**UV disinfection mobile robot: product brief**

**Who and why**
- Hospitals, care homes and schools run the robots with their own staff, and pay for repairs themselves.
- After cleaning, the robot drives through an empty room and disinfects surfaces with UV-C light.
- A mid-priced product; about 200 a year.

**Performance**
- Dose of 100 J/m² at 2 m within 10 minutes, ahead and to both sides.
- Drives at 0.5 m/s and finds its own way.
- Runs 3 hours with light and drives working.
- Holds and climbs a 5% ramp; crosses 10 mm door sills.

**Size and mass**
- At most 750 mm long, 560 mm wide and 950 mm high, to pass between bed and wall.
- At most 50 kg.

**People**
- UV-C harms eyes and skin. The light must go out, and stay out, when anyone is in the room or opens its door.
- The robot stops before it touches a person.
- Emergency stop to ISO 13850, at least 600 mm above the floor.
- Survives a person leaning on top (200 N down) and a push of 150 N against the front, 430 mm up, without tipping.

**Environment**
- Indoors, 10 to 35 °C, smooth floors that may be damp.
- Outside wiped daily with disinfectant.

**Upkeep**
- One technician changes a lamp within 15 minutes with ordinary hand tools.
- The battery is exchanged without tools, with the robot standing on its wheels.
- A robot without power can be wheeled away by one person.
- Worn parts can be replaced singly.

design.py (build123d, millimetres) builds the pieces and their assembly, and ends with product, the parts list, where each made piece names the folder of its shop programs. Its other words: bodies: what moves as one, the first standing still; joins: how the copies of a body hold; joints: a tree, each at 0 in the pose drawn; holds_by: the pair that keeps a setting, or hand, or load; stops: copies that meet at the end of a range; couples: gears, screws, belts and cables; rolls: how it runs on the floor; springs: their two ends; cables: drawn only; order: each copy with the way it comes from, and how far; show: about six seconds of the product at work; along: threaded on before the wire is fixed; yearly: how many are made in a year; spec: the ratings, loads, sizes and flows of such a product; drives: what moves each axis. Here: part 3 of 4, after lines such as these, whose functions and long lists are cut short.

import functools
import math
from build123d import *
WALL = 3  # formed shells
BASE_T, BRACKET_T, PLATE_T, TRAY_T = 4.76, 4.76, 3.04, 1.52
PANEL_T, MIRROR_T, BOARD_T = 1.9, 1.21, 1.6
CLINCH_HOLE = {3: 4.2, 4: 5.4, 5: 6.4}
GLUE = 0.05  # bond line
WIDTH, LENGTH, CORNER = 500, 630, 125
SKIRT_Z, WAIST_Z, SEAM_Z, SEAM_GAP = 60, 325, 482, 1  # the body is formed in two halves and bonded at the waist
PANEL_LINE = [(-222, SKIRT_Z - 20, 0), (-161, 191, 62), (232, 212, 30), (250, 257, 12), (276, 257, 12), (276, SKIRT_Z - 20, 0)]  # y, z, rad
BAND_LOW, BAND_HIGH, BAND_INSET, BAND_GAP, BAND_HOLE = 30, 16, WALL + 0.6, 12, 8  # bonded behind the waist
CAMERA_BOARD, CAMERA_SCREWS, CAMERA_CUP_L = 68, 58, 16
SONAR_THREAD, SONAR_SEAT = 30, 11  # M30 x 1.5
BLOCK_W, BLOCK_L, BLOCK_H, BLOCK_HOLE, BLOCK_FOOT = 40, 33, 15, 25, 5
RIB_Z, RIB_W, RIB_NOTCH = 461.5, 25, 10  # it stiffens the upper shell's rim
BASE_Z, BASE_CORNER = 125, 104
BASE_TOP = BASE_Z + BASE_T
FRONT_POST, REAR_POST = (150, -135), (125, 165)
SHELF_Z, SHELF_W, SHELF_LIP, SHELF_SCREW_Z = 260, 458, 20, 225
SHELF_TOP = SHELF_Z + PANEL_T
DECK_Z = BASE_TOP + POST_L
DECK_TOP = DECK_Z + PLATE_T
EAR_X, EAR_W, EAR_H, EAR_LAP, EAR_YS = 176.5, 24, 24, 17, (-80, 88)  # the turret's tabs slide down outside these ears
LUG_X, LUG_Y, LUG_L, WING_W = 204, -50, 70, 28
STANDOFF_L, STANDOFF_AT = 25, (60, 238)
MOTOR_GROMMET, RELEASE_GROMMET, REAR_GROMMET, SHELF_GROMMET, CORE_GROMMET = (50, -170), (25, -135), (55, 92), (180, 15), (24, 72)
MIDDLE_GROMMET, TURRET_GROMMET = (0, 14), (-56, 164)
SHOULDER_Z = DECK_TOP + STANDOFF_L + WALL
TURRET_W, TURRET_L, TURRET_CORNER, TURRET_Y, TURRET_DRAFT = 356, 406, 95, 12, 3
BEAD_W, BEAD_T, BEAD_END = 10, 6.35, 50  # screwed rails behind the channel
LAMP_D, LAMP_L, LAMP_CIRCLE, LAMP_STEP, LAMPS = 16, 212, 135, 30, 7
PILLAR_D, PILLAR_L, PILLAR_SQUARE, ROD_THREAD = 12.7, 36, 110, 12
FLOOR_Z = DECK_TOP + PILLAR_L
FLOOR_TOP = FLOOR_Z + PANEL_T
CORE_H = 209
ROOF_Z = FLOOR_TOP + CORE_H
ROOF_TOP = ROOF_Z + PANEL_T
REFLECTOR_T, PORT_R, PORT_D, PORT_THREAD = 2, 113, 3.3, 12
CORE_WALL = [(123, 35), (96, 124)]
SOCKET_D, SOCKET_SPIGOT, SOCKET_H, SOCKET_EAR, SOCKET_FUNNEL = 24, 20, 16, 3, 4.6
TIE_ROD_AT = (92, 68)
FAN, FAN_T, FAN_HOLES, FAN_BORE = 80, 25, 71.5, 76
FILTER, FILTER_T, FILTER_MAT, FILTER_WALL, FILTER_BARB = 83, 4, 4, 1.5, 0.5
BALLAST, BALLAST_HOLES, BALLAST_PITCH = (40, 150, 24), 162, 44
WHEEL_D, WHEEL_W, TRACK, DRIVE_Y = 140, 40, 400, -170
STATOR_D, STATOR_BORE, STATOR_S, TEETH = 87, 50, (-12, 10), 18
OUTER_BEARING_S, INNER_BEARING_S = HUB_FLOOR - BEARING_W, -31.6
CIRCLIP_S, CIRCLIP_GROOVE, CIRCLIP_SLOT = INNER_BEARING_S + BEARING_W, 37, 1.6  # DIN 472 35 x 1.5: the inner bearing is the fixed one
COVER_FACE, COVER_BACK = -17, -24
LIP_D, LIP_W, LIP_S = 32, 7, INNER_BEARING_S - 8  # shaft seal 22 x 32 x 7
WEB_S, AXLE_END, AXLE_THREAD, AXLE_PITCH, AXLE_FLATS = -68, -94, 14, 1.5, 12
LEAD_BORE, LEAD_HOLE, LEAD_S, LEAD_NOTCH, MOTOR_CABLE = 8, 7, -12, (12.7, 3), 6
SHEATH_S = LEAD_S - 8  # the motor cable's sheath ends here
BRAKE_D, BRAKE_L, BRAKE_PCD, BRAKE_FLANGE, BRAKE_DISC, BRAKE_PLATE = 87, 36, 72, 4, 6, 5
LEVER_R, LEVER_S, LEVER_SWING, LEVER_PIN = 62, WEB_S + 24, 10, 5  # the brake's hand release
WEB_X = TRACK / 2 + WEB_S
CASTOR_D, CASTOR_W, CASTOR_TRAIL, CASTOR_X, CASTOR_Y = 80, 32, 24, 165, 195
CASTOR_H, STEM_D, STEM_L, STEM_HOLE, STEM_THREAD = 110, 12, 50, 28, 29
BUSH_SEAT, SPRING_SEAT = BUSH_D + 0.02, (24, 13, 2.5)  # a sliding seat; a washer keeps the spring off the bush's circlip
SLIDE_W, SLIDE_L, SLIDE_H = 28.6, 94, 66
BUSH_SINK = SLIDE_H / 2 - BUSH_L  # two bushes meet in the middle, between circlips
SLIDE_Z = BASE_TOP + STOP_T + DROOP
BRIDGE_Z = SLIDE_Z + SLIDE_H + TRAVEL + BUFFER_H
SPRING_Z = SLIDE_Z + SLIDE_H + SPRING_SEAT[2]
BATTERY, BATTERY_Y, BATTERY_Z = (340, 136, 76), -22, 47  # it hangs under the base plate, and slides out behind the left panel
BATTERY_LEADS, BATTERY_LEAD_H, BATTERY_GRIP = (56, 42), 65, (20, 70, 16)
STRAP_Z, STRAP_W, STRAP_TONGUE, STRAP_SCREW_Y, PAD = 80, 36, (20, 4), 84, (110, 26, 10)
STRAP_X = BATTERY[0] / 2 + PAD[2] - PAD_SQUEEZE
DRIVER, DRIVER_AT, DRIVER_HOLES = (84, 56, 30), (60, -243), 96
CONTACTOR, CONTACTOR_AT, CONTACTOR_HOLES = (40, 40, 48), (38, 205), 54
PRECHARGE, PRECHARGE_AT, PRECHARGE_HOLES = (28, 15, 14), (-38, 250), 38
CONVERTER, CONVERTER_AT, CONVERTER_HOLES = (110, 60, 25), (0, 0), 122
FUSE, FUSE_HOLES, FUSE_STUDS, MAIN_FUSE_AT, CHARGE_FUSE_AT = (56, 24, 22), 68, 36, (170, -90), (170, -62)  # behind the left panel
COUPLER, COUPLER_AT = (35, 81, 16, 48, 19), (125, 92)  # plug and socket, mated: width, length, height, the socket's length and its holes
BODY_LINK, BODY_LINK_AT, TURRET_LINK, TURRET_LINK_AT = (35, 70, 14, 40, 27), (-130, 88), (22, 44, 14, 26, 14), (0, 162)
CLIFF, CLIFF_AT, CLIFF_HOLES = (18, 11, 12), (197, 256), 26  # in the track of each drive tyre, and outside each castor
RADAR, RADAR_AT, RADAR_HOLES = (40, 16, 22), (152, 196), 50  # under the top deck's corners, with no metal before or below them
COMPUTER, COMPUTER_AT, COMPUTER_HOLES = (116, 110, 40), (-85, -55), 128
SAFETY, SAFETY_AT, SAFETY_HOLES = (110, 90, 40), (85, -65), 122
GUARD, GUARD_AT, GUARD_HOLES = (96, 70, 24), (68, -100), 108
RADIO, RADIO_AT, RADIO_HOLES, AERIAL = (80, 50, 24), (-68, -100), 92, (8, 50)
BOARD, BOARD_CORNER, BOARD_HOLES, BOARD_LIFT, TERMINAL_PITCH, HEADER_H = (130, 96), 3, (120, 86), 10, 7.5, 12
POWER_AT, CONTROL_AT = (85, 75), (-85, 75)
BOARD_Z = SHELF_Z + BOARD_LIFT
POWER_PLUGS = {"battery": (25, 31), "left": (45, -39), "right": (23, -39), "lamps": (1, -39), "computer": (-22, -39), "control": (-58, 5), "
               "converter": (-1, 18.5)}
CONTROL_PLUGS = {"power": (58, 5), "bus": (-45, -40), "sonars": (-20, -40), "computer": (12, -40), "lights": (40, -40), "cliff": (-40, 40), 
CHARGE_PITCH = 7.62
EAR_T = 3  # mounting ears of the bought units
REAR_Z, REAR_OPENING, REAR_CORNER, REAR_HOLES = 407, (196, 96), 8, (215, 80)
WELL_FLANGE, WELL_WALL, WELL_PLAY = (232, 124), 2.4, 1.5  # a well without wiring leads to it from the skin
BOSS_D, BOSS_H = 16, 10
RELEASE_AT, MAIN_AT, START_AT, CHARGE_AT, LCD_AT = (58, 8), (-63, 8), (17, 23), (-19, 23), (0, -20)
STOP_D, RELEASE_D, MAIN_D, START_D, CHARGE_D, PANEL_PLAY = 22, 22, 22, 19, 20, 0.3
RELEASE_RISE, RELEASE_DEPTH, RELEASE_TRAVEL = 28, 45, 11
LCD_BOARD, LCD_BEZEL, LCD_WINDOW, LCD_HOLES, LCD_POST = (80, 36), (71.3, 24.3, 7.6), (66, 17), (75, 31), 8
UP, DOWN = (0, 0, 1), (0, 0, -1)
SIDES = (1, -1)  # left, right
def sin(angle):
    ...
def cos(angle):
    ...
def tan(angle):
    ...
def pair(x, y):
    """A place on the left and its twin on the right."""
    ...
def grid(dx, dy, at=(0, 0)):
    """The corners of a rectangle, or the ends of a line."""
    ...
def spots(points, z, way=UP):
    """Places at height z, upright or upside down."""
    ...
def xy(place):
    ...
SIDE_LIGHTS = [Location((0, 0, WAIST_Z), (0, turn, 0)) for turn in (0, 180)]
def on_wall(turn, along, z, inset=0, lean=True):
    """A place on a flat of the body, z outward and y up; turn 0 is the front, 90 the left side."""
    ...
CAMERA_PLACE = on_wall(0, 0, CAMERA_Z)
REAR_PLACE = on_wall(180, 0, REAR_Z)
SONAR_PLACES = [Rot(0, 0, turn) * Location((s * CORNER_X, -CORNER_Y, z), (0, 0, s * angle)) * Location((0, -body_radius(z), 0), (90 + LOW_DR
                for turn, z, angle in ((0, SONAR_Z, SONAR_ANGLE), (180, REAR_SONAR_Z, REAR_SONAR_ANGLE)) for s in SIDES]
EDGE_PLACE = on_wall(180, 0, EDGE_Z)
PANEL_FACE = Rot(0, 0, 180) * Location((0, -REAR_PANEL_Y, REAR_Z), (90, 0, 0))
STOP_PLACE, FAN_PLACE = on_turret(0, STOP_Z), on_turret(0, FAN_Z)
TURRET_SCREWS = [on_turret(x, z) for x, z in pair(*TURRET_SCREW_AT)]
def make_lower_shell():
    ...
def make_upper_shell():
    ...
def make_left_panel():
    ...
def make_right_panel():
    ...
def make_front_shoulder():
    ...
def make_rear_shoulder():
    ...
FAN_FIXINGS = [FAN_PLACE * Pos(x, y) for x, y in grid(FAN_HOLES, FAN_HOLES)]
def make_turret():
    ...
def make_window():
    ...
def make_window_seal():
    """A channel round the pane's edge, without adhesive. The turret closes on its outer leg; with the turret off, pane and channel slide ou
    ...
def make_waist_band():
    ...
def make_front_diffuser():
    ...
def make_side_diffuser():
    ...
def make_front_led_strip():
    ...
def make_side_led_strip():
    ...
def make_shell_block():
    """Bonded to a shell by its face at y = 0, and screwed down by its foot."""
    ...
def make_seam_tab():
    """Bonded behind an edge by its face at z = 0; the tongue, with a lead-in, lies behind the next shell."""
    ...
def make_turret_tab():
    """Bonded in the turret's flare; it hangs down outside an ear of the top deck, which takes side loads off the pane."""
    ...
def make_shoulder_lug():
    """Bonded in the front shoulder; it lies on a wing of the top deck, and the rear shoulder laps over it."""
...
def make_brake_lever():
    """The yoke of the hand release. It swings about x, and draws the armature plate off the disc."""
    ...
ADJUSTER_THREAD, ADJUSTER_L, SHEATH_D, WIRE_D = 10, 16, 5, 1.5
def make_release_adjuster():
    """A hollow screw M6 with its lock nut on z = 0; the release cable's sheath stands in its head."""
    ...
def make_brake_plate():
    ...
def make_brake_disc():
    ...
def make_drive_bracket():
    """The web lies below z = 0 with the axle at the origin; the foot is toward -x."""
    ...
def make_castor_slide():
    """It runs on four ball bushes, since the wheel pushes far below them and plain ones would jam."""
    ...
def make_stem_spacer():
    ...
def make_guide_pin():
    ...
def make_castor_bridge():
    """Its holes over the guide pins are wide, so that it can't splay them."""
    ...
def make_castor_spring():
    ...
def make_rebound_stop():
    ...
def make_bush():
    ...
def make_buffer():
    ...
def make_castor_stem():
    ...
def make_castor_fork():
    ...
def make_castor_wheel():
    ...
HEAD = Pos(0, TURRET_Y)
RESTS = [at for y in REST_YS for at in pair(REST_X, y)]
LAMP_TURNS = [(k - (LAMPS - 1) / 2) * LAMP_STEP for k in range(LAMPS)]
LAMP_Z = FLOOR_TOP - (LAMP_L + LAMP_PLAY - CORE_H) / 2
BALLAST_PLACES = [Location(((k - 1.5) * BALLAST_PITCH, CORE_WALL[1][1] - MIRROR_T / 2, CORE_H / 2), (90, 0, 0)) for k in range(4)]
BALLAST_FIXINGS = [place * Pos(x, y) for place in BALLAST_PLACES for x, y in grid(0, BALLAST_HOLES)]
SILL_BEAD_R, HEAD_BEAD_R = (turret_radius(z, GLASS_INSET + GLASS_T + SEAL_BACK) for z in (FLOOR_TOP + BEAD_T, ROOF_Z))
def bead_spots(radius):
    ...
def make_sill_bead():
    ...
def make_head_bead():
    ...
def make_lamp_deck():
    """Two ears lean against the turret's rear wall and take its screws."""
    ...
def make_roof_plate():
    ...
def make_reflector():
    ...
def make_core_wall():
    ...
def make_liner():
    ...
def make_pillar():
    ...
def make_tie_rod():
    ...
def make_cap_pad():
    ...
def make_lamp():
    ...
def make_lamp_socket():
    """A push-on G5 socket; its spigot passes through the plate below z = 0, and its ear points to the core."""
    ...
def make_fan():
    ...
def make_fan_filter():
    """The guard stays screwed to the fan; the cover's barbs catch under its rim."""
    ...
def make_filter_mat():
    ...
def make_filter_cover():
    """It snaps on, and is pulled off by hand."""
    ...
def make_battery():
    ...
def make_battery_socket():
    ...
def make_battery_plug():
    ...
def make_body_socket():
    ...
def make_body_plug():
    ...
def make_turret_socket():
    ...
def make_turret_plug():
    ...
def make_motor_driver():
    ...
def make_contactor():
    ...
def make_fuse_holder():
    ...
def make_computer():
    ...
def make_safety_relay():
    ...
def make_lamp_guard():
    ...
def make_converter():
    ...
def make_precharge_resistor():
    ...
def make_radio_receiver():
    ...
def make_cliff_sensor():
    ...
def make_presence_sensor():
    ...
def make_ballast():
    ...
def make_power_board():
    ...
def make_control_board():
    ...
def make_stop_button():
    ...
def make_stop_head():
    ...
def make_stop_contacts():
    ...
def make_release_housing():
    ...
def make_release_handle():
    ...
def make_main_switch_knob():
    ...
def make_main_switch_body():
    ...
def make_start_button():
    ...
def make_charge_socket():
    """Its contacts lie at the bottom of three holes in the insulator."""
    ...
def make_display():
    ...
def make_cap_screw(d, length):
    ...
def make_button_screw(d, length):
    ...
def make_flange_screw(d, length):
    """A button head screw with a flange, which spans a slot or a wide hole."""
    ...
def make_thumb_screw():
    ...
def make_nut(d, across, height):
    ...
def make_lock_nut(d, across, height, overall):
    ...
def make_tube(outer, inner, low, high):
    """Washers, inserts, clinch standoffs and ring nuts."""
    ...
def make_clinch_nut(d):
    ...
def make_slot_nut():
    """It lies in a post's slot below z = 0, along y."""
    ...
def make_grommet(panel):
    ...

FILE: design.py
# ======================================================================= places of the small fittings
def panel_top(y):
    (y0, z0, _), (y1, z1, _) = PANEL_LINE[1:3]
    return z0 + (z1 - z0) * (y - y0) / (y1 - y0)


RIM_TABS = [on_wall(turn, along, SEAM_Z - SEAM_GAP / 2, WALL + GLUE) for turn, alongs in ((0, (80, -80)), (90, (-130, 110)), (180, (60, -60)), (270, (130, -110))) for along in alongs]
PANEL_TABS = [on_wall(90 * s, s * y, panel_top(y) - 2, WALL + GLUE) for s in SIDES for y in (-80, 160)]
TURRET_TABS = [Location((0, y, 0), (0, 0, turn)) for turn in (0, 180) for y in EAR_YS]
FLIP = Rot(180, 0, 0)
PANEL_BACK = PANEL_FACE * Pos(0, 0, -PANEL_T)
LOWER_SOCKETS = [HEAD * Rot(0, 0, turn) * Location((0, -LAMP_CIRCLE, FLOOR_Z), (0, 180, 0)) for turn in LAMP_TURNS]
UPPER_SOCKETS = [HEAD * Rot(0, 0, turn) * Pos(0, -LAMP_CIRCLE, ROOF_TOP) for turn in LAMP_TURNS]
CORE = HEAD * Pos(0, 0, FLOOR_TOP)
STRAP_PLACE = Location((STRAP_X, BATTERY_Y, STRAP_Z), (0, 90, 0))
LEVERS = [drive * Location((0, 0, LEVER_S), (0, 0, turn)) for drive, turn in zip(DRIVES, (0, 180))]  # both point to the rear
ADJUSTERS = [lever * Pos(0, LEVER_R, WEB_S - BRACKET_T - LEVER_S) * FLIP for lever in LEVERS]

if __name__ == "__main__":
    def each(places, part):
        return [place * part for place in places]

    def moved(places, *shift):
        return [place * Pos(*shift) for place in places]

    def in_drives(places):
        return [drive * place for drive in DRIVES for place in places]

    def in_head(places):
        return [HEAD * place for place in places]

    def behind_panel(at):
        return PANEL_BACK * Pos(*at) * FLIP

    def behind(places, sheet):
        return [place * Pos(0, 0, -sheet) * FLIP for place in places]

    here, stop, fan, turret_link = Location(), HEAD * STOP_PLACE, HEAD * FAN_PLACE, HEAD * TURRET_LINK_PLACE
    bearings = in_drives([Pos(0, 0, OUTER_BEARING_S), Pos(0, 0, INNER_BEARING_S)])
    castors = spots(CASTORS, CASTOR_H)
    blocks = APRON_BLOCKS + SIDE_BLOCKS + PANEL_BLOCKS
    bosses = [REAR_PLACE * place for place in spots(grid(*REAR_HOLES), -WALL, DOWN)]
    camera_fixings = [CAMERA_PLACE * place for place in spots(grid(CAMERA_SCREWS, 0), -WALL - CAMERA_CUP_L, DOWN)]
    lcd_fixings = [PANEL_BACK * place for place in spots(grid(*LCD_HOLES, LCD_AT), 0, DOWN)]
    ballast_fixings = [CORE * place for place in BALLAST_FIXINGS]

    assembly = Compound(children=[
        here * make_lower_shell(),  # Lower shell-1
        here * make_upper_shell(),  # Upper shell-1
        here * make_left_panel(),  # Left panel-1
        here * make_right_panel(),  # Right panel-1
        here * make_front_shoulder(),  # Front shoulder-1
        here * make_rear_shoulder(),  # Rear shoulder-1
        HEAD * make_turret(),  # Turret-1
        HEAD * make_window(),  # Window-1
        HEAD * make_window_seal(),  # Window seal-1

        *each([Location((0, 0, WAIST_Z - BAND_LOW), (0, 0, turn)) for turn in (0, 180)], make_waist_band()),  # Waist band
        Pos(0, 0, RIB_Z) * make_rim_rib(),  # Rim rib-1
        Pos(0, 0, WAIST_Z) * make_front_diffuser(),  # Front diffuser-1
        *each(SIDE_LIGHTS, make_side_diffuser()),  # Side diffuser
        Pos(0, 0, WAIST_Z) * make_front_led_strip(),  # Front LED strip-1
        *each(SIDE_LIGHTS, make_side_led_strip()),  # Side LED strip
        *each(blocks, make_shell_block()),  # Shell block
        *each(moved(APRON_BLOCKS + SIDE_BLOCKS, 0, BLOCK_HOLE, BLOCK_FOOT), make_flange_screw(4, 10)),  # Block screw
        *each(moved(PANEL_BLOCKS, 0, BLOCK_HOLE, BLOCK_FOOT) + [STRAP_PLACE * Pos(0, STRAP_SCREW_Y, PLATE_T)], make_thumb_screw()),  # Thumb screw
        *each(RIM_TABS + PANEL_TABS, make_seam_tab()),  # Seam tab
        *each(TURRET_TABS, make_turret_tab()),  # Turret tab
        *each(in_head(TURRET_SCREWS), make_flange_screw(4, 10)),  # Turret screw
        *each(behind(in_head(TURRET_SCREWS), WALL + PANEL_T), make_clinch_nut(4)),  # Turret nut
        *each([Location((0, LUG_Y, 0), (0, 0, turn)) for turn in (0, 180)], make_shoulder_lug()),  # Shoulder lug
        *each(spots(pair(LUG_X, LUG_Y), DECK_TOP + BLOCK_FOOT), make_flange_screw(4, 12)),  # Lug screw
        *each(spots(pair(*STANDOFF_AT), DECK_TOP), make_nut(4, 7, STANDOFF_L)),  # Shoulder standoff
        *each(spots(pair(*STANDOFF_AT), DECK_Z, DOWN) + spots(pair(*STANDOFF_AT), SHOULDER_Z), make_button_screw(4, 10)),  # Standoff screw
        CAMERA_PLACE * Pos(0, 0, -WALL) * make_camera_cup(),  # Camera cup-1
        CAMERA_PLACE * make_camera_bezel(),  # Camera bezel-1
        CAMERA_PLACE * make_camera(),  # Camera-1
        *each(camera_fixings, make_tube(4, 3, -6, 0)),  # Camera insert
        *each(moved(camera_fixings, 0, 0, 5), make_cap_screw(3, 10)),  # Camera screw
        *each(SONAR_PLACES, make_sonar_cup()),  # Sonar cup
        *each(SONAR_PLACES, make_sonar()),  # Ultrasonic sensor
        *each(behind(SONAR_PLACES, SONAR_SEAT + 3), make_nut(SONAR_THREAD, 36, 5)),  # Sonar nut
        EDGE_PLACE * make_safety_edge(),  # Safety edge-1

        Pos(0, 0, BASE_Z) * make_base_plate(),  # Base plate-1
        *each(spots(TAIL_FEET, BASE_Z, DOWN), make_tail_foot()),  # Tail foot
        *each(spots(TAIL_FEET, BASE_TOP), make_button_screw(6, 16)),  # Foot screw
        *each(spots(BASE_GROMMETS, BASE_Z), make_grommet(BASE_T)),  # Base grommet
        *each(spots(DECK_GROMMETS, DECK_Z), make_grommet(PLATE_T)),  # Deck grommet
        *each(spots(SHELF_GROMMETS, SHELF_Z) + in_head(spots(FLOOR_GROMMETS, FLOOR_Z)), make_grommet(PANEL_T)),  # Sheet grommet
        *each(spots(POSTS, BASE_TOP), make_post()),  # Post
        *each(spots(POSTS, BASE_Z, DOWN) + spots(POSTS, DECK_TOP), make_button_screw(5, 16)),  # Post screw
        Pos(0, 0, SHELF_Z) * make_shelf(),  # Shelf-1
        *each(SHELF_FIXINGS + REAR_FIXINGS, make_slot_nut()),  # Slot nut
        *each(moved(SHELF_FIXINGS + REAR_FIXINGS, 0, 0, PANEL_T), make_button_screw(4, 6)),  # Shelf screw
        *each(spots(SHELF_UNIT_SPOTS + block_holes(SIDE_BLOCKS), SHELF_Z, DOWN), make_clinch_nut(4)),  # Shelf nut
        Pos(0, 0, DECK_Z) * make_top_deck(),  # Top deck-1
        *each(behind(GUARD_FIXINGS, PLATE_T) + spots(pair(LUG_X, LUG_Y), DECK_Z, DOWN), make_clinch_nut(4)),  # Deck nut

        *each(moved(DRIVES, 0, 0, WEB_S), make_drive_bracket()),  # Drive bracket
        *each(spots(BRACKET_SPOTS, BASE_Z - BRACKET_T, DOWN), make_button_screw(5, 10)),  # Bracket screw
        *each(DRIVES, make_axle()),  # Axle
        *each(DRIVES, make_axle_sleeve()),  # Axle sleeve
        *each(moved(DRIVES, 0, 0, AXLE_END), make_axle_bush()),  # Axle bush
        *each(in_drives([Location((0, 0, LEAD_S), (0, 90, 0))]), make_lead_sleeve()),  # Lead sleeve
        *each(DRIVES, make_key()),  # Key
        *each(DRIVES, make_stator_carrier()),  # Stator carrier
        *each(moved(DRIVES, 0, 0, CARRIER_NOSE), make_wave_washer_washer()),  # Wave washer
        *each(DRIVES, make_stator()),  # Motor stator
        *each(DRIVES, make_windings()),  # Motor windings
        *each(DRIVES, make_magnet_ring()),  # Motor rotor
        *each(DRIVES, make_hub()),  # Hub
        *each(DRIVES, make_hub_cover()),  # Hub cover
        *each(DRIVES, make_tyre_ring()),  # Tyre ring
        *each(in_drives(spots(COVER_SPOTS, WHEEL_W / 2)), make_cap_screw(3, 10)),  # Tyre screw
        *each(DRIVES, make_tyre()),  # Tyre
        *each(in_drives(spots(COVER_SPOTS, COVER_BACK, DOWN)), make_cap_screw(3, 10)),  # Cover screw
        *each(bearings, make_bearing_inner()),  # Bearing inner ring
        *each(bearings, make_bearing_outer()),  # Bearing outer ring
        *each(moved(DRIVES, 0, 0, CIRCLIP_S), make_circlip()),  # Circlip
        *each(moved(DRIVES, 0, 0, LIP_S), make_shaft_seal()),  # Shaft seal
        *each(DRIVES, make_encoder_ring()),  # Encoder ring
        *each(DRIVES, make_encoder_reader()),  # Encoder reader
        *each(moved(DRIVES, 0, 0, WEB_S), make_brake_body()),  # Brake body
        *each(moved(DRIVES, 0, 0, WEB_S), make_brake_plate()),  # Brake plate
        *each(moved(DRIVES, 0, 0, WEB_S), make_brake_disc()),  # Brake disc
        *each(LEVERS, make_brake_lever()),  # Brake lever
        *each(ADJUSTERS, make_release_adjuster()),  # Release adjuster
        *each(in_drives(spots(BRAKE_SPOTS, WEB_S + BRAKE_L)), make_cap_screw(4, 40)),  # Brake screw
        *each(in_drives(spots([(0, 0)], WEB_S - BRACKET_T, DOWN)), make_tube(28, 15, 0, 2.5)),  # Axle washer
        *each(in_drives(spots([(0, 0)], WEB_S - BRACKET_T - 2.5, DOWN)), make_lock_nut(AXLE_THREAD, 21, 12.8, 17)),  # Axle nut

        *each(spots(PIN_SPOTS, BASE_TOP), make_guide_pin()),  # Guide pin
        *each(spots(PIN_SPOTS, BASE_Z, DOWN) + spots(PIN_SPOTS, BRIDGE_Z + PLATE_T), make_flange_screw(5, 12)),  # Pin screw
        *each(spots(PIN_SPOTS, BASE_TOP), make_rebound_stop()),  # Rebound stop
        *each(spots(CASTORS, SLIDE_Z), make_castor_slide()),  # Castor slide
        *each(spots(PIN_SPOTS, SLIDE_Z + BUSH_SINK) + spots(PIN_SPOTS, SLIDE_Z + SLIDE_H - BUSH_SINK, DOWN), make_bush()),  # Guide bush
        *each(spots(PIN_SPOTS, SLIDE_Z + BUSH_SINK, DOWN) + spots(PIN_SPOTS, SLIDE_Z + SLIDE_H - BUSH_SINK), make_bush_circlip()),  # Bush circlip
        *each(spots(PIN_SPOTS, SLIDE_Z + SLIDE_H), make_tube(*SPRING_SEAT[:2], 0, SPRING_SEAT[2])),  # Spring washer
        *each(spots(PIN_SPOTS, SPRING_Z), make_castor_spring()),  # Castor spring
        *each(spots(CASTORS, BASE_TOP), make_castor_bridge()),  # Castor bridge
        *each(spots(BRIDGE_SPOTS, BASE_TOP + PLATE_T), make_button_screw(5, 8)),  # Bridge screw
        *each(spots(CASTORS, BRIDGE_Z), make_buffer()),  # Bump stop
        *each(spots(CASTORS, BRIDGE_Z + PLATE_T), make_lock_nut(6, 10, 5.2, 7)),  # Bump stop nut
        *each(castors, make_castor_stem()),  # Castor stem
        *each(castors, make_castor_fork()),  # Castor fork
        *each([Location((x, y + CASTOR_TRAIL, CASTOR_D / 2), (0, 90, 0)) for x, y in CASTORS], make_castor_wheel()),  # Castor wheel
        *each(castors, make_stem_spacer()),  # Stem spacer

        Pos(0, BATTERY_Y, BASE_Z) * make_battery_tray(),  # Battery tray-1
        Pos(0, BATTERY_Y, BATTERY_Z) * make_battery(),  # Battery-1
        STRAP_PLACE * make_battery_strap(),  # Battery strap-1
        STRAP_PLACE * FLIP * make_battery_pad(),  # Battery pad-1
        STRAP_PLACE * Pos(0, STRAP_SCREW_Y, -TRAY_T) * FLIP * make_clinch_nut(5),  # Strap nut-1
        *each(spots(TRAY_SPOTS, BASE_Z - TRAY_T, DOWN), make_button_screw(5, 8)),  # Battery screw
        *each(spots(pair(*DRIVER_AT), BASE_TOP), make_motor_driver()),  # Motor driver
        *each(spots(pair(*CONTACTOR_AT), BASE_TOP), make_contactor()),  # Contactor
        PRECHARGE_PLACE * make_precharge_resistor(),  # Precharge resistor-1
        *each(moved(PRECHARGE_FIXINGS, 0, 0, EAR_T), make_cap_screw(3, 8)),  # Resistor screw
        CONVERTER_PLACE * make_converter(),  # Converter-1
        Pos(*MAIN_FUSE_AT, BASE_TOP) * make_fuse_holder(),  # Main fuse-1
        Pos(*CHARGE_FUSE_AT, BASE_TOP) * make_fuse_holder(),  # Charge fuse-1
        COUPLER_PLACE * make_battery_socket(),  # Battery socket-1
        COUPLER_PLACE * make_battery_plug(),  # Battery plug-1
        BODY_LINK_PLACE * make_body_socket(),  # Body socket-1
        BODY_LINK_PLACE * make_body_plug(),  # Body plug-1
        turret_link * make_turret_socket(),  # Turret socket-1
        turret_link * make_turret_plug(),  # Turret plug-1
        *each(moved(COUPLER_FIXINGS, 0, 0, COUPLER[2]) + moved(BODY_LINK_FIXINGS + in_head(TURRET_LINK_FIXINGS), 0, 0, BODY_LINK[2]), make_cap_screw(3, 20)),  # Coupler screw
        *each(behind(BODY_LINK_FIXINGS, PLATE_T) + behind(in_head(TURRET_LINK_FIXINGS), PANEL_T), make_clinch_nut(3)),  # Coupler nut
        *each(spots(UNIT_SPOTS, BASE_TOP + EAR_T) + spots(SHELF_UNIT_SPOTS, SHELF_TOP + EAR_T) + moved(GUARD_FIXINGS, 0, 0, EAR_T), make_cap_screw(4, 8)),  # Unit screw
        *each(CLIFFS, make_cliff_sensor()),  # Cliff sensor
        *each(moved(CLIFF_FIXINGS, 0, 0, EAR_T), make_cap_screw(3, 6)),  # Cliff screw
        *each(RADARS + LOW_RADARS, make_presence_sensor()),  # Presence sensor
        *each(behind(RADAR_FIXINGS, PLATE_T), make_clinch_nut(3)),  # Presence nut
        *each(moved(RADAR_FIXINGS + LOW_RADAR_FIXINGS, 0, 0, EAR_T), make_cap_screw(3, 8)),  # Presence screw
        GUARD_PLACE * make_lamp_guard(),  # Lamp guard-1
        RADIO_PLACE * make_radio_receiver(),  # Radio receiver-1
        Pos(*COMPUTER_AT, SHELF_TOP) * make_computer(),  # Computer-1
        Pos(*SAFETY_AT, SHELF_TOP) * make_safety_relay(),  # Safety relay-1
        Pos(*POWER_AT, BOARD_Z) * make_power_board(),  # Power board-1
        Pos(*CONTROL_AT, BOARD_Z) * make_control_board(),  # Control board-1
        *each(spots(BOARD_SPOTS, SHELF_Z), make_tube(CLINCH_HOLE[3], 3, 0, BOARD_LIFT)),  # Board standoff
        *each(spots(BOARD_SPOTS, BOARD_Z + BOARD_T), make_cap_screw(3, 6)),  # Board screw

        PANEL_FACE * make_rear_panel(),  # Rear panel-1
        REAR_PLACE * make_panel_well(),  # Panel well-1
        *each(bosses, make_panel_boss()),  # Panel boss
        *each(moved(bosses, 0, 0, BOSS_H), make_tube(5, 4, -8, 0)),  # Panel insert
        *each([REAR_PLACE * place for place in spots(grid(*REAR_HOLES), WELL_WALL)], make_button_screw(4, 16)),  # Panel screw
        stop * make_stop_button(),  # Stop button-1
        stop * make_stop_head(),  # Stop button head-1
        stop * Pos(0, 0, -WALL) * FLIP * make_tube(29, STOP_D, 0, 6),  # Stop button nut-1
        stop * make_stop_contacts(),  # Stop button contacts-1
        PANEL_FACE * Pos(*RELEASE_AT) * make_release_housing(),  # Release housing-1
        PANEL_FACE * Pos(*RELEASE_AT) * make_release_handle(),  # Release handle-1
        behind_panel(RELEASE_AT) * make_tube(29, RELEASE_D, 0, 6),  # Release nut-1
        PANEL_FACE * Pos(*MAIN_AT) * make_main_switch_knob(),  # Main switch knob-1
        behind_panel(MAIN_AT) * make_tube(29, MAIN_D, 0, 6),  # Main switch nut-1
        PANEL_FACE * Pos(*MAIN_AT) * make_main_switch_body(),  # Main switch-1
        PANEL_FACE * Pos(*START_AT) * make_start_button(),  # Start button-1
        behind_panel(START_AT) * make_nut(START_D, 22, 3),  # Start button nut-1
        PANEL_FACE * Pos(*CHARGE_AT) * make_charge_socket(),  # Charge socket-1
        behind_panel(CHARGE_AT) * make_nut(CHARGE_D, 24, 3),  # Charge socket nut-1
        PANEL_BACK * Pos(*LCD_AT, -LCD_POST) * make_display(),  # Display-1
        *each(lcd_fixings, make_nut(2, 4, LCD_POST)),  # Display standoff
        *each(moved(lcd_fixings, 0, 0, LCD_POST + BOARD_T) + [place * FLIP * Pos(0, 0, PANEL_T) for place in lcd_fixings], make_cap_screw(2, 5)),  # Display screw

        *each(spots(PILLARS, DECK_TOP) + in_head(spots(RESTS, ROOF_TOP)), make_pillar()),  # Pillar
        *each(spots(PILLARS, DECK_Z, DOWN) + spots(PILLARS, FLOOR_TOP) + in_head(spots(RESTS, ROOF_Z, DOWN)), make_button_screw(6, 12)),  # Pillar screw
        *each(in_head(spots(RESTS, ROOF_TOP + PILLAR_L, DOWN)), make_cap_pad()),  # Cap pad
        HEAD * Pos(0, 0, FLOOR_Z) * make_lamp_deck(),  # Lamp deck-1
        HEAD * Pos(0, 0, ROOF_Z) * make_roof_plate(),  # Roof plate-1
        CORE * make_sill_bead(),  # Sill bead-1
        HEAD * Pos(0, 0, ROOF_Z - BEAD_T) * make_head_bead(),  # Head bead-1
        *each(in_head(spots(bead_spots(SILL_BEAD_R), FLOOR_Z, DOWN) + spots(bead_spots(HEAD_BEAD_R), ROOF_TOP)), make_button_screw(4, 8)),  # Bead screw
        *each([CORE * Rot(0, 0, turn) for turn in LAMP_TURNS], make_reflector()),  # Reflector
        CORE * make_core_wall(),  # Core wall-1
        CORE * make_liner(),  # Liner-1
        *each(in_head(spots(pair(*TIE_ROD_AT), FLOOR_TOP)), make_tie_rod()),  # Tie rod
        *each(in_head(spots(pair(*TIE_ROD_AT), FLOOR_Z, DOWN) + spots(pair(*TIE_ROD_AT), ROOF_TOP)), make_button_screw(6, 12)),  # Tie rod screw
        *each([HEAD * Rot(0, 0, turn) * Pos(0, -LAMP_CIRCLE, LAMP_Z) for turn in LAMP_TURNS], make_lamp()),  # UV lamp
        *each(LOWER_SOCKETS + UPPER_SOCKETS, make_lamp_socket()),  # Lamp socket
        *each(moved(LOWER_SOCKETS + UPPER_SOCKETS, 0, LAMP_CIRCLE - PORT_R, SOCKET_EAR), make_cap_screw(4, 14)),  # Socket screw
        *each([CORE * place for place in BALLAST_PLACES], make_ballast()),  # Ballast
        *each(behind(ballast_fixings, MIRROR_T), make_clinch_nut(3)),  # Ballast nut
        *each(moved(ballast_fixings, 0, 0, EAR_T), make_cap_screw(3, 6)),  # Ballast screw
        fan * Pos(0, 0, -WALL - FAN_T) * make_fan(),  # Fan-1
        fan * make_fan_filter(),  # Fan filter-1
        fan * make_filter_mat(),  # Filter mat-1
        fan * make_filter_cover(),  # Filter cover-1
        *each(behind(in_head(FAN_FIXINGS), WALL + FAN_T), make_lock_nut(4, 7, 3.2, 5)),  # Fan nut
        *each(moved(in_head(FAN_FIXINGS), 0, 0, FILTER_T / 2), make_button_screw(4, 40)),  # Fan screw
    ])


# ======================================================================= wiring
# Rails, all from the 25.6 V 24 Ah pack (20 to 29.2 V) through its plug, the 30 A main fuse, the main switch and the power board's 41 A terminal:
#   pack, steady, 2.6 A (5 A fuse): the computer's converter (12 V, 1.5 A) and the 24 V converter.
#   24 V regulated, 1.6 A of 2.5: control board (5 V, 3.3 V), safety relay, contactor coils, lamp guard, radio receiver, radars, LED strips, fan.
#   pack, behind both contactors, 14 A at rated work and 31 A at the peak: two motor drivers (10 A fuse each), and the lamps (3.5 A, 7.5 A fuse).
# Each hub motor: phases (5 A, 13 A peak), Hall sensors and encoder go to its driver by one cable through the axle.
# Each brake (0.8 A to lift, half the voltage to hold) hangs on its driver's brake output, so it closes with safe torque off and when the contactors drop.
#   The handle on the rear panel lifts both by cables, without power; each brake's release switch then blocks its driver, by the same lead.
# Stop circuit, two channels: stop button (by the turret plug), safety edge (by the body plug) and the radio's remote stop lie in series on the safety relay.
#   It holds the contactor coils and both drivers' safe torque off. The start button resets it, but only while both contactors' mirror contacts are closed.
#   The left contactor closes first and charges the drivers through 10 ohm (2.9 A at most); the right one bridges the resistor 0.3 s later.
# Protective stop: the safety relay reads both encoders, and sets the radars' near field by speed and direction: 300 mm ahead or behind at 0.5 m/s, where
#   the robot stops in 130 mm, and the circle that the tail sweeps in a turn. Anything in it takes the torque off and closes the brakes.
#   To dock or to back out of a corner the rear field shrinks to 100 mm behind the safety edge, and the relay allows 0.1 m/s: the robot then stops in 18 mm.
#   Should the edge be touched all the same, it stops the robot in 8 mm, and it leads all that is rigid by 30.
# Lamp circuit: lamp relay, then the lamp guard's two force-guided contacts in series, four ballasts, and back through a shunt.
#   The guard takes both channels of the eight radars' far field and of the radio's door sentry, which stands at the room's door, and tests them for shorts.
#   A person, an open door, a lost link, a broken wire or a welded contact opens it. It stays open until the operator has looked through the room, shut the door
#   and turned the key on the sentry outside. The program has no line to its reset, nor to the radars: they take the wheel speeds from the safety relay.
# The control board reads the ultrasonic and cliff sensors, the guard's state, and the lamps' voltage and current. It talks to the drivers (RS-485), the computer
#   and the display, listens to the safety relay's diagnostics with the radars' ranges, and switches lamp relay, LED strips and fan.
#   Ultrasonic sensors and LED strips hang on the body plug, the fan on the turret plug. The camera is on the computer's USB.
# A wrong plug doesn't mate: but for the two drives', the sockets of each board all differ in family or poles.
# The charge socket feeds the pack through a diode, its own 7.5 A fuse and the main fuse, so it is dead without a charger.
#   The charger's plug ties the pilot contact to minus: a relay then takes the safety relay's supply away, and with it drives and lamps.
def cable(d, colour, *corners, bend=None, ends=("frame", "frame")):
    """A cable on the frame along these corners, each rounded to over three diameters, or to `bend`."""
    points = [Vector(*c) for c in corners]
    ways = [(b - a).normalized() for a, b in zip(points, points[1:])]
    through = [(ends[0], points[0], ways[0])]
    for corner, before, after in zip(points[1:], ways, ways[1:]):
        reach = (bend or 3.2 * d) * tan(before.get_angle(after) / 2)
        through += [("frame", corner - before * reach, before), ("frame", corner + after * reach, after)]
    through.append((ends[1], points[-1], ways[-1]))
    return {"d": d, "finish": f"{colour} rubber", "through": [[body, [round(v, 2) for v in p], [round(v, 4) for v in way]] for body, p, way in through]}


def twin(d, gap, *corners):
    """A red and a black lead side by side, `gap` apart."""
    return [cable(d, colour, *(tuple(Vector(*c) + Vector(*gap) * side / 2) for c in corners)) for colour, side in zip(("red", "black"), SIDES)]


def plug(board, name, rise, along=0, mouth=0):
    """Out of a board's plug and up by `rise`."""
    centre, plugs = (POWER_AT, POWER_PLUGS) if board == "power" else (CONTROL_AT, CONTROL_PLUGS)
    x, y = centre[0] + plugs[name][0] + along, centre[1] + plugs[name][1]
    return [(x, y, BOARD_Z + BOARD_T + z) for z in (mouth, rise)]


def terminal(pole, rise):
    """Rearward out of a pole of the power board's terminal, then up by `rise`."""
    x, y, z = POWER_AT[0] + POWER_PLUGS["battery"][0] + pole * TERMINAL_PITCH, POWER_AT[1] + POWER_PLUGS["battery"][1], BOARD_Z + BOARD_T + 7
    return [(x, y + 15, z), (x, y + 34, z), (x, y + 34, z + rise)]


def lead(place, x, y, depth, reach):
    """Out of the back of a device and straight on by `reach`."""
    return [tuple((place * Pos(x, y, -z)).position) for z in (depth, depth + reach)]


def stud(x, y, z, rise):
    return [(x, y, BASE_TOP + z + 10), (x, y, BASE_TOP + z + 10 + rise)]


def port(place, x, y, z, *reach):
    """Out of a unit at this point, and on by `reach`, both in the unit's coordinates."""
    return [tuple((place * Pos(Vector(x, y, z) + step)).position) for step in (Vector(), Vector(*reach))]


def coupler_pole(place, size, end, across, reach):
    """Out of a plug (end 1) or its socket (-1)."""
    return port(place, across, end * size[1] / 2, size[2] / 2, 0, end * reach, 0)


def motor_leads(drive):
    """From the axle's cross hole: three phases and the Hall lead through the carrier's notch, and the encoder's round the collar."""
    notch, rim = STATOR_S[0] - 1, TOOTH_ROOT - 1
    runs = [[(0, y, LEAD_S), (15, y, LEAD_S), (21, y, notch), (rim, y, notch)] for y in (-1.7, 0, 1.7)]
    runs += [[(0, 0.9, LEAD_S + 1.6), (13, 0.9, LEAD_S + 1.6), (21, 3.6, notch), (rim, 3.6, notch)],
             [(x, y, LEAD_S + 1.6) for x, y in ((0, -0.9), (16, -0.9), (11, -13), (0, -17), (-11, -13), (-17, -7))]]
    return [cable(1.6, colour, *(tuple((drive * Pos(*corner)).position) for corner in [(*run[0][:2], SHEATH_S), *run]))
            for colour, run in zip(("yellow", "green", "blue", "grey", "grey"), runs)]


def driver_port(side, x, reach):
    y, z = DRIVER_AT[1] + DRIVER[1] / 2 + 7, BASE_TOP + 17
    return [(side * x, y, z), (side * x, y + reach, z)]


def safety_port(x, level, row=1):
    """Up out of the safety relay's rear (1), middle (0) or front (-1) row of terminals, to this height over the shelf."""
    x, y = SAFETY_AT[0] + x, SAFETY_AT[1] + row * 25
    return [(x, y, SHELF_TOP + z) for z in (SAFETY[2], level)]


def guard_port(x, y, reach):
    return port(GUARD_PLACE, x, y, GUARD[2], 0, 0, reach)

def contactor_port(side, x, z):
    """Forward out of a contactor at this height, and up."""
    x, y = side * CONTACTOR_AT[0] + x, CONTACTOR_AT[1] - CONTACTOR[1] / 2
    return [(x, y, BASE_TOP + z), (x, y - 30, BASE_TOP + z), (x, y - 30, BASE_TOP + z + 25)]


def to_turret(across):
    """From under the top deck, through it and the lamp deck, into the turret socket."""
    (dx, dy), (tx, ty), between = DECK_GROMMETS[1], TURRET_GROMMET, (DECK_TOP + FLOOR_Z) / 2 - 2
    socket = coupler_pole(HEAD * TURRET_LINK_PLACE, TURRET_LINK, -1, across, 1)[0]
    return [(dx, dy + across, 480), (dx, dy + across, between), (tx, TURRET_Y + ty - across, between), (tx, TURRET_Y + ty - across, socket[2]), socket]


def in_turret(start, across, bow):
    """From the turret's wall to its plug, in a bow that lets the turret rise 120 mm before the plug is pulled."""
    end = coupler_pole(HEAD * TURRET_LINK_PLACE, TURRET_LINK, 1, across, 1)[0]
    return [start, (bow, *start[1:]), (bow, *end[1:]), end]


def down_shelf(side, dx, dy, high, low):
    """Through the shelf's left (1), middle (0) or right (-1) grommet."""
    x, y = (side * SHELF_GROMMET[0], SHELF_GROMMET[1]) if side else MIDDLE_GROMMET
    return [(x + dx, y + dy, z) for z in (high, low)]


def in_core(radius, turn, z):
    return (radius * sin(turn), TURRET_Y - radius * cos(turn), z)


def lamp_leads(k):
    """From a ballast to both ends of lamp k."""
    turn, side = LAMP_TURNS[k], 1 if LAMP_TURNS[k] >= 0 else -1
    x, y = (((k + (side > 0)) // 2) - 1.5) * BALLAST_PITCH + 20 * ((k + (side > 0)) % 2) - 10, TURRET_Y + CORE_WALL[1][1] - BALLAST[2] / 2
    top, bottom = (FLOOR_TOP + (CORE_H + s * BALLAST[1]) / 2 for s in SIDES)
    over, under, socket = ROOF_TOP + SOCKET_H - 4, FLOOR_Z - SOCKET_H + 4, LAMP_CIRCLE - SOCKET_D / 2
    n = abs(turn) / LAMP_STEP
    gx, gy = side * (CORE_GROMMET[0] + 6.5 * cos(35 * n - 20)), TURRET_Y + CORE_GROMMET[1] + 6.5 * sin(35 * n - 20)
    upper = [(x, y, top), (x, y, top + 10), (0.6 * x, y - 55, top + 10), (0.6 * x, y - 55, over), in_core(70, turn, over), in_core(socket, turn, over)]
    round_core = [in_core(93 + 3 * n, side * a, under) for a in range(135, round(abs(turn)), -30)]
    lower = [(x, y, bottom), (x, y, bottom - 9), (gx, gy, bottom - 9), (gx, gy, under), *round_core, in_core(100, turn, under), in_core(socket, turn, under)]
    return [cable(2.2, "white", *upper), cable(2.2, "white", *lower)]


def power_cables():
    fuse_in, fuse_out = (stud(MAIN_FUSE_AT[0] + s * FUSE_STUDS / 2, MAIN_FUSE_AT[1], FUSE[2], rise) for s, rise in ((-1, 30), (1, 66)))
    outboard, inboard, stud_z = *(CHARGE_FUSE_AT[0] + s * (FUSE_STUDS / 2 + 5) for s in SIDES), BASE_TOP + FUSE[2] + 5
    first, second = ([stud(s * CONTACTOR_AT[0], CONTACTOR_AT[1] + y, CONTACTOR[2], 40) for y in (11, -11)] for s in SIDES)
    pack, (rx, ry), under_z = Pos(BATTERY[0] / 2, BATTERY_Y, BATTERY_Z), REAR_GROMMET, BASE_Z - COUPLER[2] / 2
    computer_y, computer_z = COMPUTER_AT[1] + COMPUTER[1] / 2, SHELF_TOP + 20
    (gx, gy), ballast_y, ballast_z = DECK_GROMMETS[0], TURRET_Y + CORE_WALL[1][1] - MIRROR_T / 2 - BALLAST[2], FLOOR_TOP + CORE_H / 2
    switch_in, switch_out = (lead(PANEL_FACE, MAIN_AT[0] + 10 * s, MAIN_AT[1] - 10, 51, 32) for s in (-1, 1))
    bridge_z = BASE_TOP + CONTACTOR[2] + 5
    return [
        *(cable(5, colour, *port(pack, 0, y, BATTERY_LEAD_H, reach + COUPLER_AT[0] + COUPLER[1] / 2 - BATTERY[0] / 2, 0, 0), *coupler_pole(COUPLER_PLACE, COUPLER, 1, across, reach)[::-1])
          for colour, y, across, reach in zip(("red", "black"), BATTERY_LEADS, (-8, 8), (24, 32))),
        cable(5, "red", coupler_pole(COUPLER_PLACE, COUPLER, -1, -8, 1)[0], (rx - 3, ry - 3, under_z), (rx - 3, ry - 3, 190), *fuse_in[::-1]),
        cable(5, "black", coupler_pole(COUPLER_PLACE, COUPLER, -1, 8, 1)[0], (rx - 3, ry + 3, under_z), (rx - 3, ry + 3, 200), (88, 180, 225), (88, 180, 310), *terminal(0.5, 33)[::-1]),
        cable(5, "red", *fuse_out, (*switch_in[1][:2], fuse_out[1][2]), *switch_in[::-1]),
        cable(5, "red", *switch_out, *terminal(-0.5, 70)[::-1]),
        cable(5, "red", *terminal(-1.5, 42), (55, 195, 318), *first[0][::-1]),
        cable(5, "red", *first[1], *second[1][::-1]),
        cable(5, "red", *second[0], (40, 185, 335), *terminal(1.5, 56)[::-1]),
        # the precharge resistor lies across the second contactor
        *(cable(2, "red", *port(PRECHARGE_PLACE, 9 * s, 0, PRECHARGE[2], 0, 0, bridge_z - BASE_TOP - PRECHARGE[2]), (x + 18 * s, y, bridge_z), (x + 5 * s, y, bridge_z))
          for s, ((x, y, _), _) in zip(SIDES, second)),
        cable(5, "black", *plug("power", "converter", 62), *down_shelf(0, 0, 4, 333, BASE_TOP + CONVERTER[2])),
        cable(5, "black", *lead(PANEL_FACE, *CHARGE_AT, 14, 50), *plug("power", "charge", 45, -CHARGE_PITCH / 2, HEADER_H)[::-1]),
        cable(3, "red", *plug("power", "charge", 28, 1.5 * CHARGE_PITCH, HEADER_H), (60, 170, 295), (60, 170, 234), (128, CHARGE_FUSE_AT[1], 234), (128, CHARGE_FUSE_AT[1], stud_z), (inboard, CHARGE_FUSE_AT[1], stud_z)),
        cable(3, "red", *((outboard + out, y, stud_z) for out, y in ((0, MAIN_FUSE_AT[1]), (12, MAIN_FUSE_AT[1]), (12, CHARGE_FUSE_AT[1]), (0, CHARGE_FUSE_AT[1])))),
        cable(6, "black", *plug("power", "left", 45), *down_shelf(1, 0, 4, 315, 200), (175, -185, 200), (105, -182, 185), *driver_port(1, 85, 25)[::-1]),
        cable(6, "black", *plug("power", "right", 55), *down_shelf(1, 0, -4, 325, 215), (175, -175, 215), (-60, -178, 200), *driver_port(-1, 85, 25)[::-1]),
        cable(5, "black", *plug("power", "lamps", 70), *guard_port(-35, 25, 40)[::-1]),
        cable(5, "black", *guard_port(35, 25, 30), (gx - 3, gy - 3, 476), (gx - 3, gy - 3, ballast_z), (gx - 3, ballast_y, ballast_z)),
        *(cable(3, "black", (x + 8, ballast_y, ballast_z + 25), (x + 8, ballast_y - 14, ballast_z + 25), (x + BALLAST_PITCH - 8, ballast_y - 14, ballast_z + 25), (x + BALLAST_PITCH - 8, ballast_y, ballast_z + 25))
          for x in ((k - 1.5) * BALLAST_PITCH for k in range(3))),
        cable(4, "black", *plug("power", "computer", 40), (-45, 20, 310), (-45, 20, computer_z), (-45, computer_y, computer_z)),
        cable(4, "black", *plug("power", "control", 28), *plug("control", "power", 28)[::-1]),
        cable(3, "black", *plug("control", "fan", 80), *to_turret(-4)),
        cable(3, "black", *in_turret(lead(HEAD * FAN_PLACE, -FAN / 2, 0, WALL + FAN_T - 4, 0)[0], -4, 122)),
    ]


def radar_cables():
    """One chain through all eight: the near field and the safety bus end on the safety relay, the far field on the lamp guard."""
    front_left, rear_left, rear_right, front_right, left, right = ([port(place, x, 0, RADAR[2], 0, 0, 18) for x in (-10, 10)] for place in RADARS)
    front, rear = ([port(place, x, 0, RADAR[2], 0, 0, 36) for x in (-10, 10)] for place in LOW_RADARS)
    z, round_post = left[0][1][2], FRONT_POST[0] + 22
    return [cable(4, "yellow", *route) for route in (
        [*safety_port(-40, 62, -1), (10, -190, 320), *front[0][::-1]],
        [*front[1], *rear[0][::-1]],
        [*rear[1], (-60, 240, 260), (-150, 205, 290), *rear_right[0][::-1]],
        [*rear_right[1], *right[0][::-1]],
        [*right[1], (-round_post, FRONT_POST[1], z), *front_right[0][::-1]],
        [*front_right[1], *front_left[0][::-1]],
        [*front_left[1], (round_post, FRONT_POST[1], z), *left[0][::-1]],
        [*left[1], *rear_left[0][::-1]],
        [*rear_left[1], (95, 200, z), *guard_port(-12, 25, 18)[::-1]])]


def safety_cables():
    mirror_y, mirror_z = CONTACTOR_AT[1] + 8, BASE_TOP + 36
    return [
        cable(3, "black", *plug("power", "safety", 46), *safety_port(-44, 56)[::-1]),
        cable(4, "yellow", *in_turret(lead(HEAD * STOP_PLACE, -9.85, 0, 30, 0)[0], 4, 130)),
        cable(4, "yellow", *safety_port(-26, 100), *to_turret(4)),
        cable(3, "yellow", *coupler_pole(BODY_LINK_PLACE, BODY_LINK, -1, -8, 22), (-110, 20, 440), *safety_port(-18, 115)[::-1]),
        *twin(2, (4, 0, 0), *lead(PANEL_FACE, *START_AT, 30, 40), *safety_port(-8, 85)[::-1]),
        cable(3, "yellow", *port(RADIO_PLACE, 0, 15, RADIO[2], 0, 0, 40), *safety_port(4, 125)[::-1]),
        # the contactors' coils; then the feedback loop through both mirror contacts
        *(cable(3, "yellow", *safety_port(30 + 6 * s, 58), *down_shelf(1, 6 * s, 0, 320, 190), (s * CONTACTOR_AT[0] + 60, 90, 200), *contactor_port(s, 8, 16)[::-1]) for s in SIDES),
        *(cable(3, "yellow", *safety_port(-35 + 3 * s, 70), *down_shelf(0, 4 * s, -3, 332, 182), *contactor_port(s, -8, 26)[::-1]) for s in SIDES),
        cable(2, "yellow", *((s * (CONTACTOR_AT[0] - CONTACTOR[0] / 2), mirror_y, mirror_z) for s in SIDES)),
        # safe torque off to each driver, and its encoder's signal back
        *(cable(5, "yellow", *safety_port(-8 + 14 * s, 66, -1), (64 * s, -188, SHELF_TOP + 66), *driver_port(s, 64, 20)[::-1]) for s in SIDES),
        # the door sentry's two channels, and its key's reset contact
        *(cable(d, "yellow", *port(RADIO_PLACE, -20, y, RADIO[2], 0, 0, 20), *guard_port(35, y, 20)[::-1]) for d, y in ((4, -15), (3, -5))),
        cable(3, "grey", *plug("control", "guard", 100), *guard_port(10, 25, 50)[::-1]),
        *radar_cables(),
    ]


def body_cables():
    """From the body plug down behind the radars' fields to the right wall, and along the walls to what the body carries."""
    x, y, cut = WIDTH / 2 - 18, LENGTH / 2 - 18, 72

    def run(k, d, colour, corners, *end):
        z, start = 344 + 1.5 * k, coupler_pole(BODY_LINK_PLACE, BODY_LINK, 1, 3.5 * k - 12, 22)
        route = [*start, (*start[1][:2], 400), (-x, 92 + 4 * k, z), *((cx, cy, z) for cx, cy in corners), *end]
        return twin(d, (1.3, 1.3, 0), *route) if colour is None else [cable(d, colour, *route)]

    front, rear = ([(-x, s * (y - cut)), (cut - x, s * y), (x - cut, s * y), (x, s * (y - cut))] for s in (-1, 1))
    sonar = [lead(place, 0, 0, 48, 14)[::-1] for place in SONAR_PLACES]
    led_x, led_y, edge = WIDTH / 2 - BAND_INSET, BAND_INSET - LENGTH / 2, lead(EDGE_PLACE, 0, 0, 0, 16)[::-1]
    return [
        *run(0, 3, "grey", front[:3], *sonar[0]), *run(1, 3, "grey", front[:1], *sonar[1]), *run(6, 3, "grey", rear[:1], *sonar[2]),
        *run(7, 3, "grey", [*rear[:2], (110, y)], (132, 240, 300), *sonar[3]),
        *run(2, 1.8, None, [*front[:2], (-30, -y)], (0, 10 - y, WAIST_Z), (0, led_y, WAIST_Z)),
        *run(3, 1.8, None, [(-x, 30)], (10 - x, 0, WAIST_Z), (-led_x, 0, WAIST_Z)),
        *run(4, 1.8, None, [*rear, (x, 30)], (x - 10, 0, WAIST_Z), (led_x, 0, WAIST_Z)),
        *run(5, 3, "yellow", [*rear[:2], (0, y)], *edge),
        *(cable(4, "grey", *coupler_pole(BODY_LINK_PLACE, BODY_LINK, -1, across, 22), (BODY_LINK_AT[0] - across, 31, 440), *plug("control", name, 70)[::-1])
          for name, across in (("sonars", 6), ("lights", -1))),
    ]


def signal_cables():
    computer_y, computer_z = COMPUTER_AT[1] + COMPUTER[1] / 2, SHELF_TOP + 20
    out = [
        cable(3, "grey", *plug("control", "computer", 25), (-90, 14, 295), (-90, 14, computer_z - 6), (-90, computer_y, computer_z - 6)),
        cable(4, "grey", *lead(CAMERA_PLACE, 0, 0, WALL + CAMERA_CUP_L + 19, 40), (COMPUTER_AT[0], -160, 320), (COMPUTER_AT[0], -140, computer_z + 11), (COMPUTER_AT[0], computer_y - COMPUTER[1], computer_z + 11)),
        cable(4, "grey", *plug("control", "panel", 50), *lead(PANEL_BACK, LCD_AT[0], LCD_AT[1] + 7, LCD_POST + 10.5, 40)[::-1]),
        cable(3, "grey", *plug("control", "bus", 60, 3), *safety_port(-44, 80, 0)[::-1]),
        cable(3, "grey", *plug("control", "bus", 30, -2), *down_shelf(-1, 5, 0, 300, 180), (-175, -190, 180), (-105, -195, 170), *driver_port(-1, 72, 14)[::-1]),
        cable(3, "grey", *driver_port(-1, 28, 14), *driver_port(1, 28, 14)[::-1]),
    ]
    for k, (place, (dx, dy)) in enumerate(zip(CLIFFS, ((-4, -3), (-4, 3), (0, 5), (0, -5)))):  # under the base plate, and up through its grommets
        start, (side, way) = port(place, 0, -CLIFF[1] / 2, 8, 0, -12, 0), (math.copysign(1, v) for v in xy(place))
        gx, gy = (REAR_GROMMET[0] + 4, REAR_GROMMET[1]) if way > 0 else (MOTOR_GROMMET[0], MOTOR_GROMMET[1] - 6)
        out.append(cable(2.5, "grey", *start, (side * gx, start[1][1], 112), (side * gx, gy, 112), (side * gx, gy, 172 + 3 * k), *down_shelf(-1, dx, dy, 310 + 4 * k, 175 + 3 * k)[::-1],
                         *plug("control", "cliff", 38 + 4 * k, 2.5 * k - 3.75)[::-1]))
    return out


def drive_cables(k, hand):
    """A wheel's motor cable, brake lead, and the sheath and wire of its release cable."""
    s, x, z, lever = SIDES[k - 1], MOTOR_GROMMET[0], WHEEL_D / 2, LEVERS[k - 1]
    gx, gy, handle_x = s * RELEASE_GROMMET[0], RELEASE_GROMMET[1], RELEASE_AT[0] - 3 * s
    sheath_end, turn = lead(PANEL_FACE, handle_x, RELEASE_AT[1], RELEASE_DEPTH, 47)
    seat, away = port(ADJUSTERS[k - 1], 0, 0, ADJUSTER_L / 2, 0, 0, 22)
    route = [away, (gx, gy, z), (gx, gy, 205), (*turn[:2], 205), turn]
    return [
        cable(MOTOR_CABLE, "black", *driver_port(s, x - 3, 38), (s * (x - 3), DRIVE_Y, z), (s * (TRACK / 2 + SHEATH_S), DRIVE_Y, z)),
        cable(3, "red", *driver_port(s, x + 5, 38), (s * (x + 5), DRIVE_Y, 100), (s * 105, DRIVE_Y - 58, 100), (s * (WEB_X + 25), DRIVE_Y - 58, 100),
              (s * (WEB_X + 25), DRIVE_Y - BRAKE_D / 2 * cos(40), z + BRAKE_D / 2 * sin(40))),
        cable(SHEATH_D, "black", seat, *route, sheath_end, bend=45),
        cable(WIRE_D, "grey", tuple((lever * Pos(0, LEVER_R, 2)).position), *route, sheath_end, lead(PANEL_FACE, RELEASE_AT[0] - 2 * s, RELEASE_AT[1], RELEASE_DEPTH / 2, 0)[0], bend=45, ends=(f"{hand} lever", "release handle")),
        *motor_leads(DRIVES[k - 1]),
    ]


HANDS = list(enumerate(("left", "right"), 1))


def cables():
    return (power_cables() + safety_cables() + body_cables() + signal_cables()
            + [c for k, hand in HANDS for c in drive_cables(k, hand)] + [c for k in range(LAMPS) for c in lamp_leads(k)])


# ======================================================================= product
def made(material, finish, folder=None):
    return {"material": material, "finish": finish, "folder": folder}


def bought(name, material, finish, grams, *threads):
    return {"bought": name, "material": material, "finish": finish, "grams": grams, **({"threads": list(threads)} if threads else {})}


def thread(male, d, pitch, low, high):
    return {"male": male, "d": d, "pitch": pitch, "from": [0, 0, low], "to": [0, 0, high]}


WHITE, DARK = "#f3f3f4 paint", "#33363b paint"
BRIGHT = "#a9e2ea anodised aluminium"
MOTOR = "outer-rotor frameless hub motor kit 100 x 22, 24 V 120 W, 3 N m, Hall sensors"
BRAKE = "spring-applied brake 4 N m, 24 V 20 W, bore 30 with flats, 87 x 36, flange, hand release lever with monitoring switch"
ENCODER = "magnetic encoder ring and reader 46, 4096 steps"
CASTOR = "swivel castor 80 x 32 polyurethane, stem M12 x 50 with a hexagon, double ball race, 80 kg"
COUPLING = "two-pole battery connector 50 A, 48 x 35 x 16, a mated pair"
STOP = "emergency stop mushroom 40 for a 22.3 hole, turn to release, two forced NC contacts 24 V 3 A"
MAIN = "rotary main switch 22 mm, 32 A 48 V DC"
START = "stainless push button for a 19 hole, one NO contact 24 V 2 A"
CHARGE = "round charging socket M20 x 1, three recessed female contacts (plus, minus, pilot), 48 V 10 A"
RELEASE = "T-handle cable control for a 22.3 hole, 11 stroke, turn to lock, with two Bowden cables"
BODY_COUPLING = "keyed locking connector, 24 poles 3 A, 40 x 35 x 14, a mated pair"
TURRET_COUPLING = "keyed locking connector, 6 poles 3 A, 26 x 22 x 14, a mated pair"
FILTER_SET = "fan filter 80 x 80: guard, washable mat and snap-on cover"
SONAR = "ultrasonic distance sensor M30, 5 V, 0.03 to 3 m"
PIECES = {
    **{name: made("ABS V0", WHITE) for name in ("Lower shell", "Upper shell", "Left panel", "Right panel")},
    **{name: made("ASA", WHITE) for name in ("Front shoulder", "Rear shoulder", "Turret")},
    **{name: made("ABS", "white plastic") for name in ("Waist band", "Rim rib", "Shell block", "Seam tab", "Camera cup", "Sonar cup", "Panel boss", "Panel well")},
    **{name: made("ASA", "white plastic") for name in ("Turret tab", "Shoulder lug")},
    "Camera bezel": made("ABS", "#1d1e21 plastic"),
    **{name: made("acrylic", "#8df6fb plastic") for name in ("Front diffuser", "Side diffuser")},
    **{name: made("mild steel S235", DARK) for name in ("Base plate", "Drive bracket", "Castor bridge", "Battery tray", "Battery strap")},
    **{name: made("aluminium 5052-H32", "aluminium") for name in ("Shelf", "Top deck")},
    "Rear panel": made("aluminium 5052-H32", "light grey paint"),
    **{name: made("aluminium 5052-H32", BRIGHT) for name in ("Lamp deck", "Roof plate", "Core wall", "Liner", "Sill bead", "Head bead")},
    "Reflector": made("aluminium 6063-T6", BRIGHT),
    "Post": made("aluminium 6063-T6", "aluminium"),
    **{name: made("aluminium 6061-T6", "aluminium") for name in ("Stator carrier", "Castor slide", "Stem spacer", "Pillar", "Tie rod", "Tail foot")},
    **{name: made("aluminium 6061-T6", "#3a3d43 anodised aluminium") for name in ("Hub", "Hub cover", "Tyre ring")},
    "Axle": {**made("steel C45", "blackened steel"), "threads": [thread(True, AXLE_THREAD, AXLE_PITCH, AXLE_END, WEB_S - BRACKET_T)]},
    "Axle sleeve": made("steel C45", "blackened steel"),
    "Guide pin": made("hardened shaft steel", "ground steel"),
    "Castor spring": made("spring steel", "steel"),
    "Rebound stop": made("rubber NR", "black rubber"),
    "Battery pad": made("foam", "black foam"),
    **{name: made("FR4", "green") for name in ("Power board", "Control board")},
    "Window": bought("fused quartz window 3 mm, hot-bent to size, edges ground", "glass", "#b8ecf2 clear", 1100),
    "Window seal": bought("silicone sponge glazing channel 8 x 11 for 3 mm glass, cut to length", "silicone", "#2c4a58 rubber", 55),
    "UV lamp": bought("UV-C lamp T5 G5, 16 x 212, 11 W, ozone-free", "glass", "#f4ffff plastic", 22),
    "Lamp socket": bought("push-on lamp holder G5 with funnel entries and spring clip contacts, one screw, 250 V 2 A", "ceramic", "white", 14),
    "Ballast": bought("electronic ballast 24 V DC (20 to 32 V in), soft start, for one or two lamps of 11 W", "aluminium", "aluminium", 130),
    "Front LED strip": bought("LED strip 24 V 6 W, cyan, 10 mm, 600 long", "polyimide", "#8df6fb plastic", 14),
    "Side LED strip": bought("LED strip 24 V 4 W, cyan, 10 mm, 400 long", "polyimide", "#8df6fb plastic", 10),
    "Camera": bought("USB wide-angle camera module with lens and inertial sensor, 5 V 2 W", "glass and aluminium", "#2b2d31 plastic", 60),
    "Ultrasonic sensor": bought(SONAR, "PBT", "#3b3d41 plastic", 45, thread(True, SONAR_THREAD, 1.5, -42, -SONAR_SEAT)),
    "Sonar nut": bought(SONAR, "PBT", "black plastic", 3, thread(False, SONAR_THREAD, 1.5, 0, 5)),
    "Cliff sensor": bought("infrared time-of-flight distance sensor 5 V, narrow beam", "ABS", "black plastic", 5),
    "Presence sensor": bought("FMCW safety radar for vehicles, 24 V 1 W, 5 m, 120 x 90 degrees, 100 ms, safety bus, a near and a far field with two NC outputs each", "ABS", "black plastic", 25),
    "Safety edge": bought("pressure-sensitive safety edge 25 x 35, 250 long, self-adhesive, two NC channels 24 V", "rubber", "grey rubber", 110),
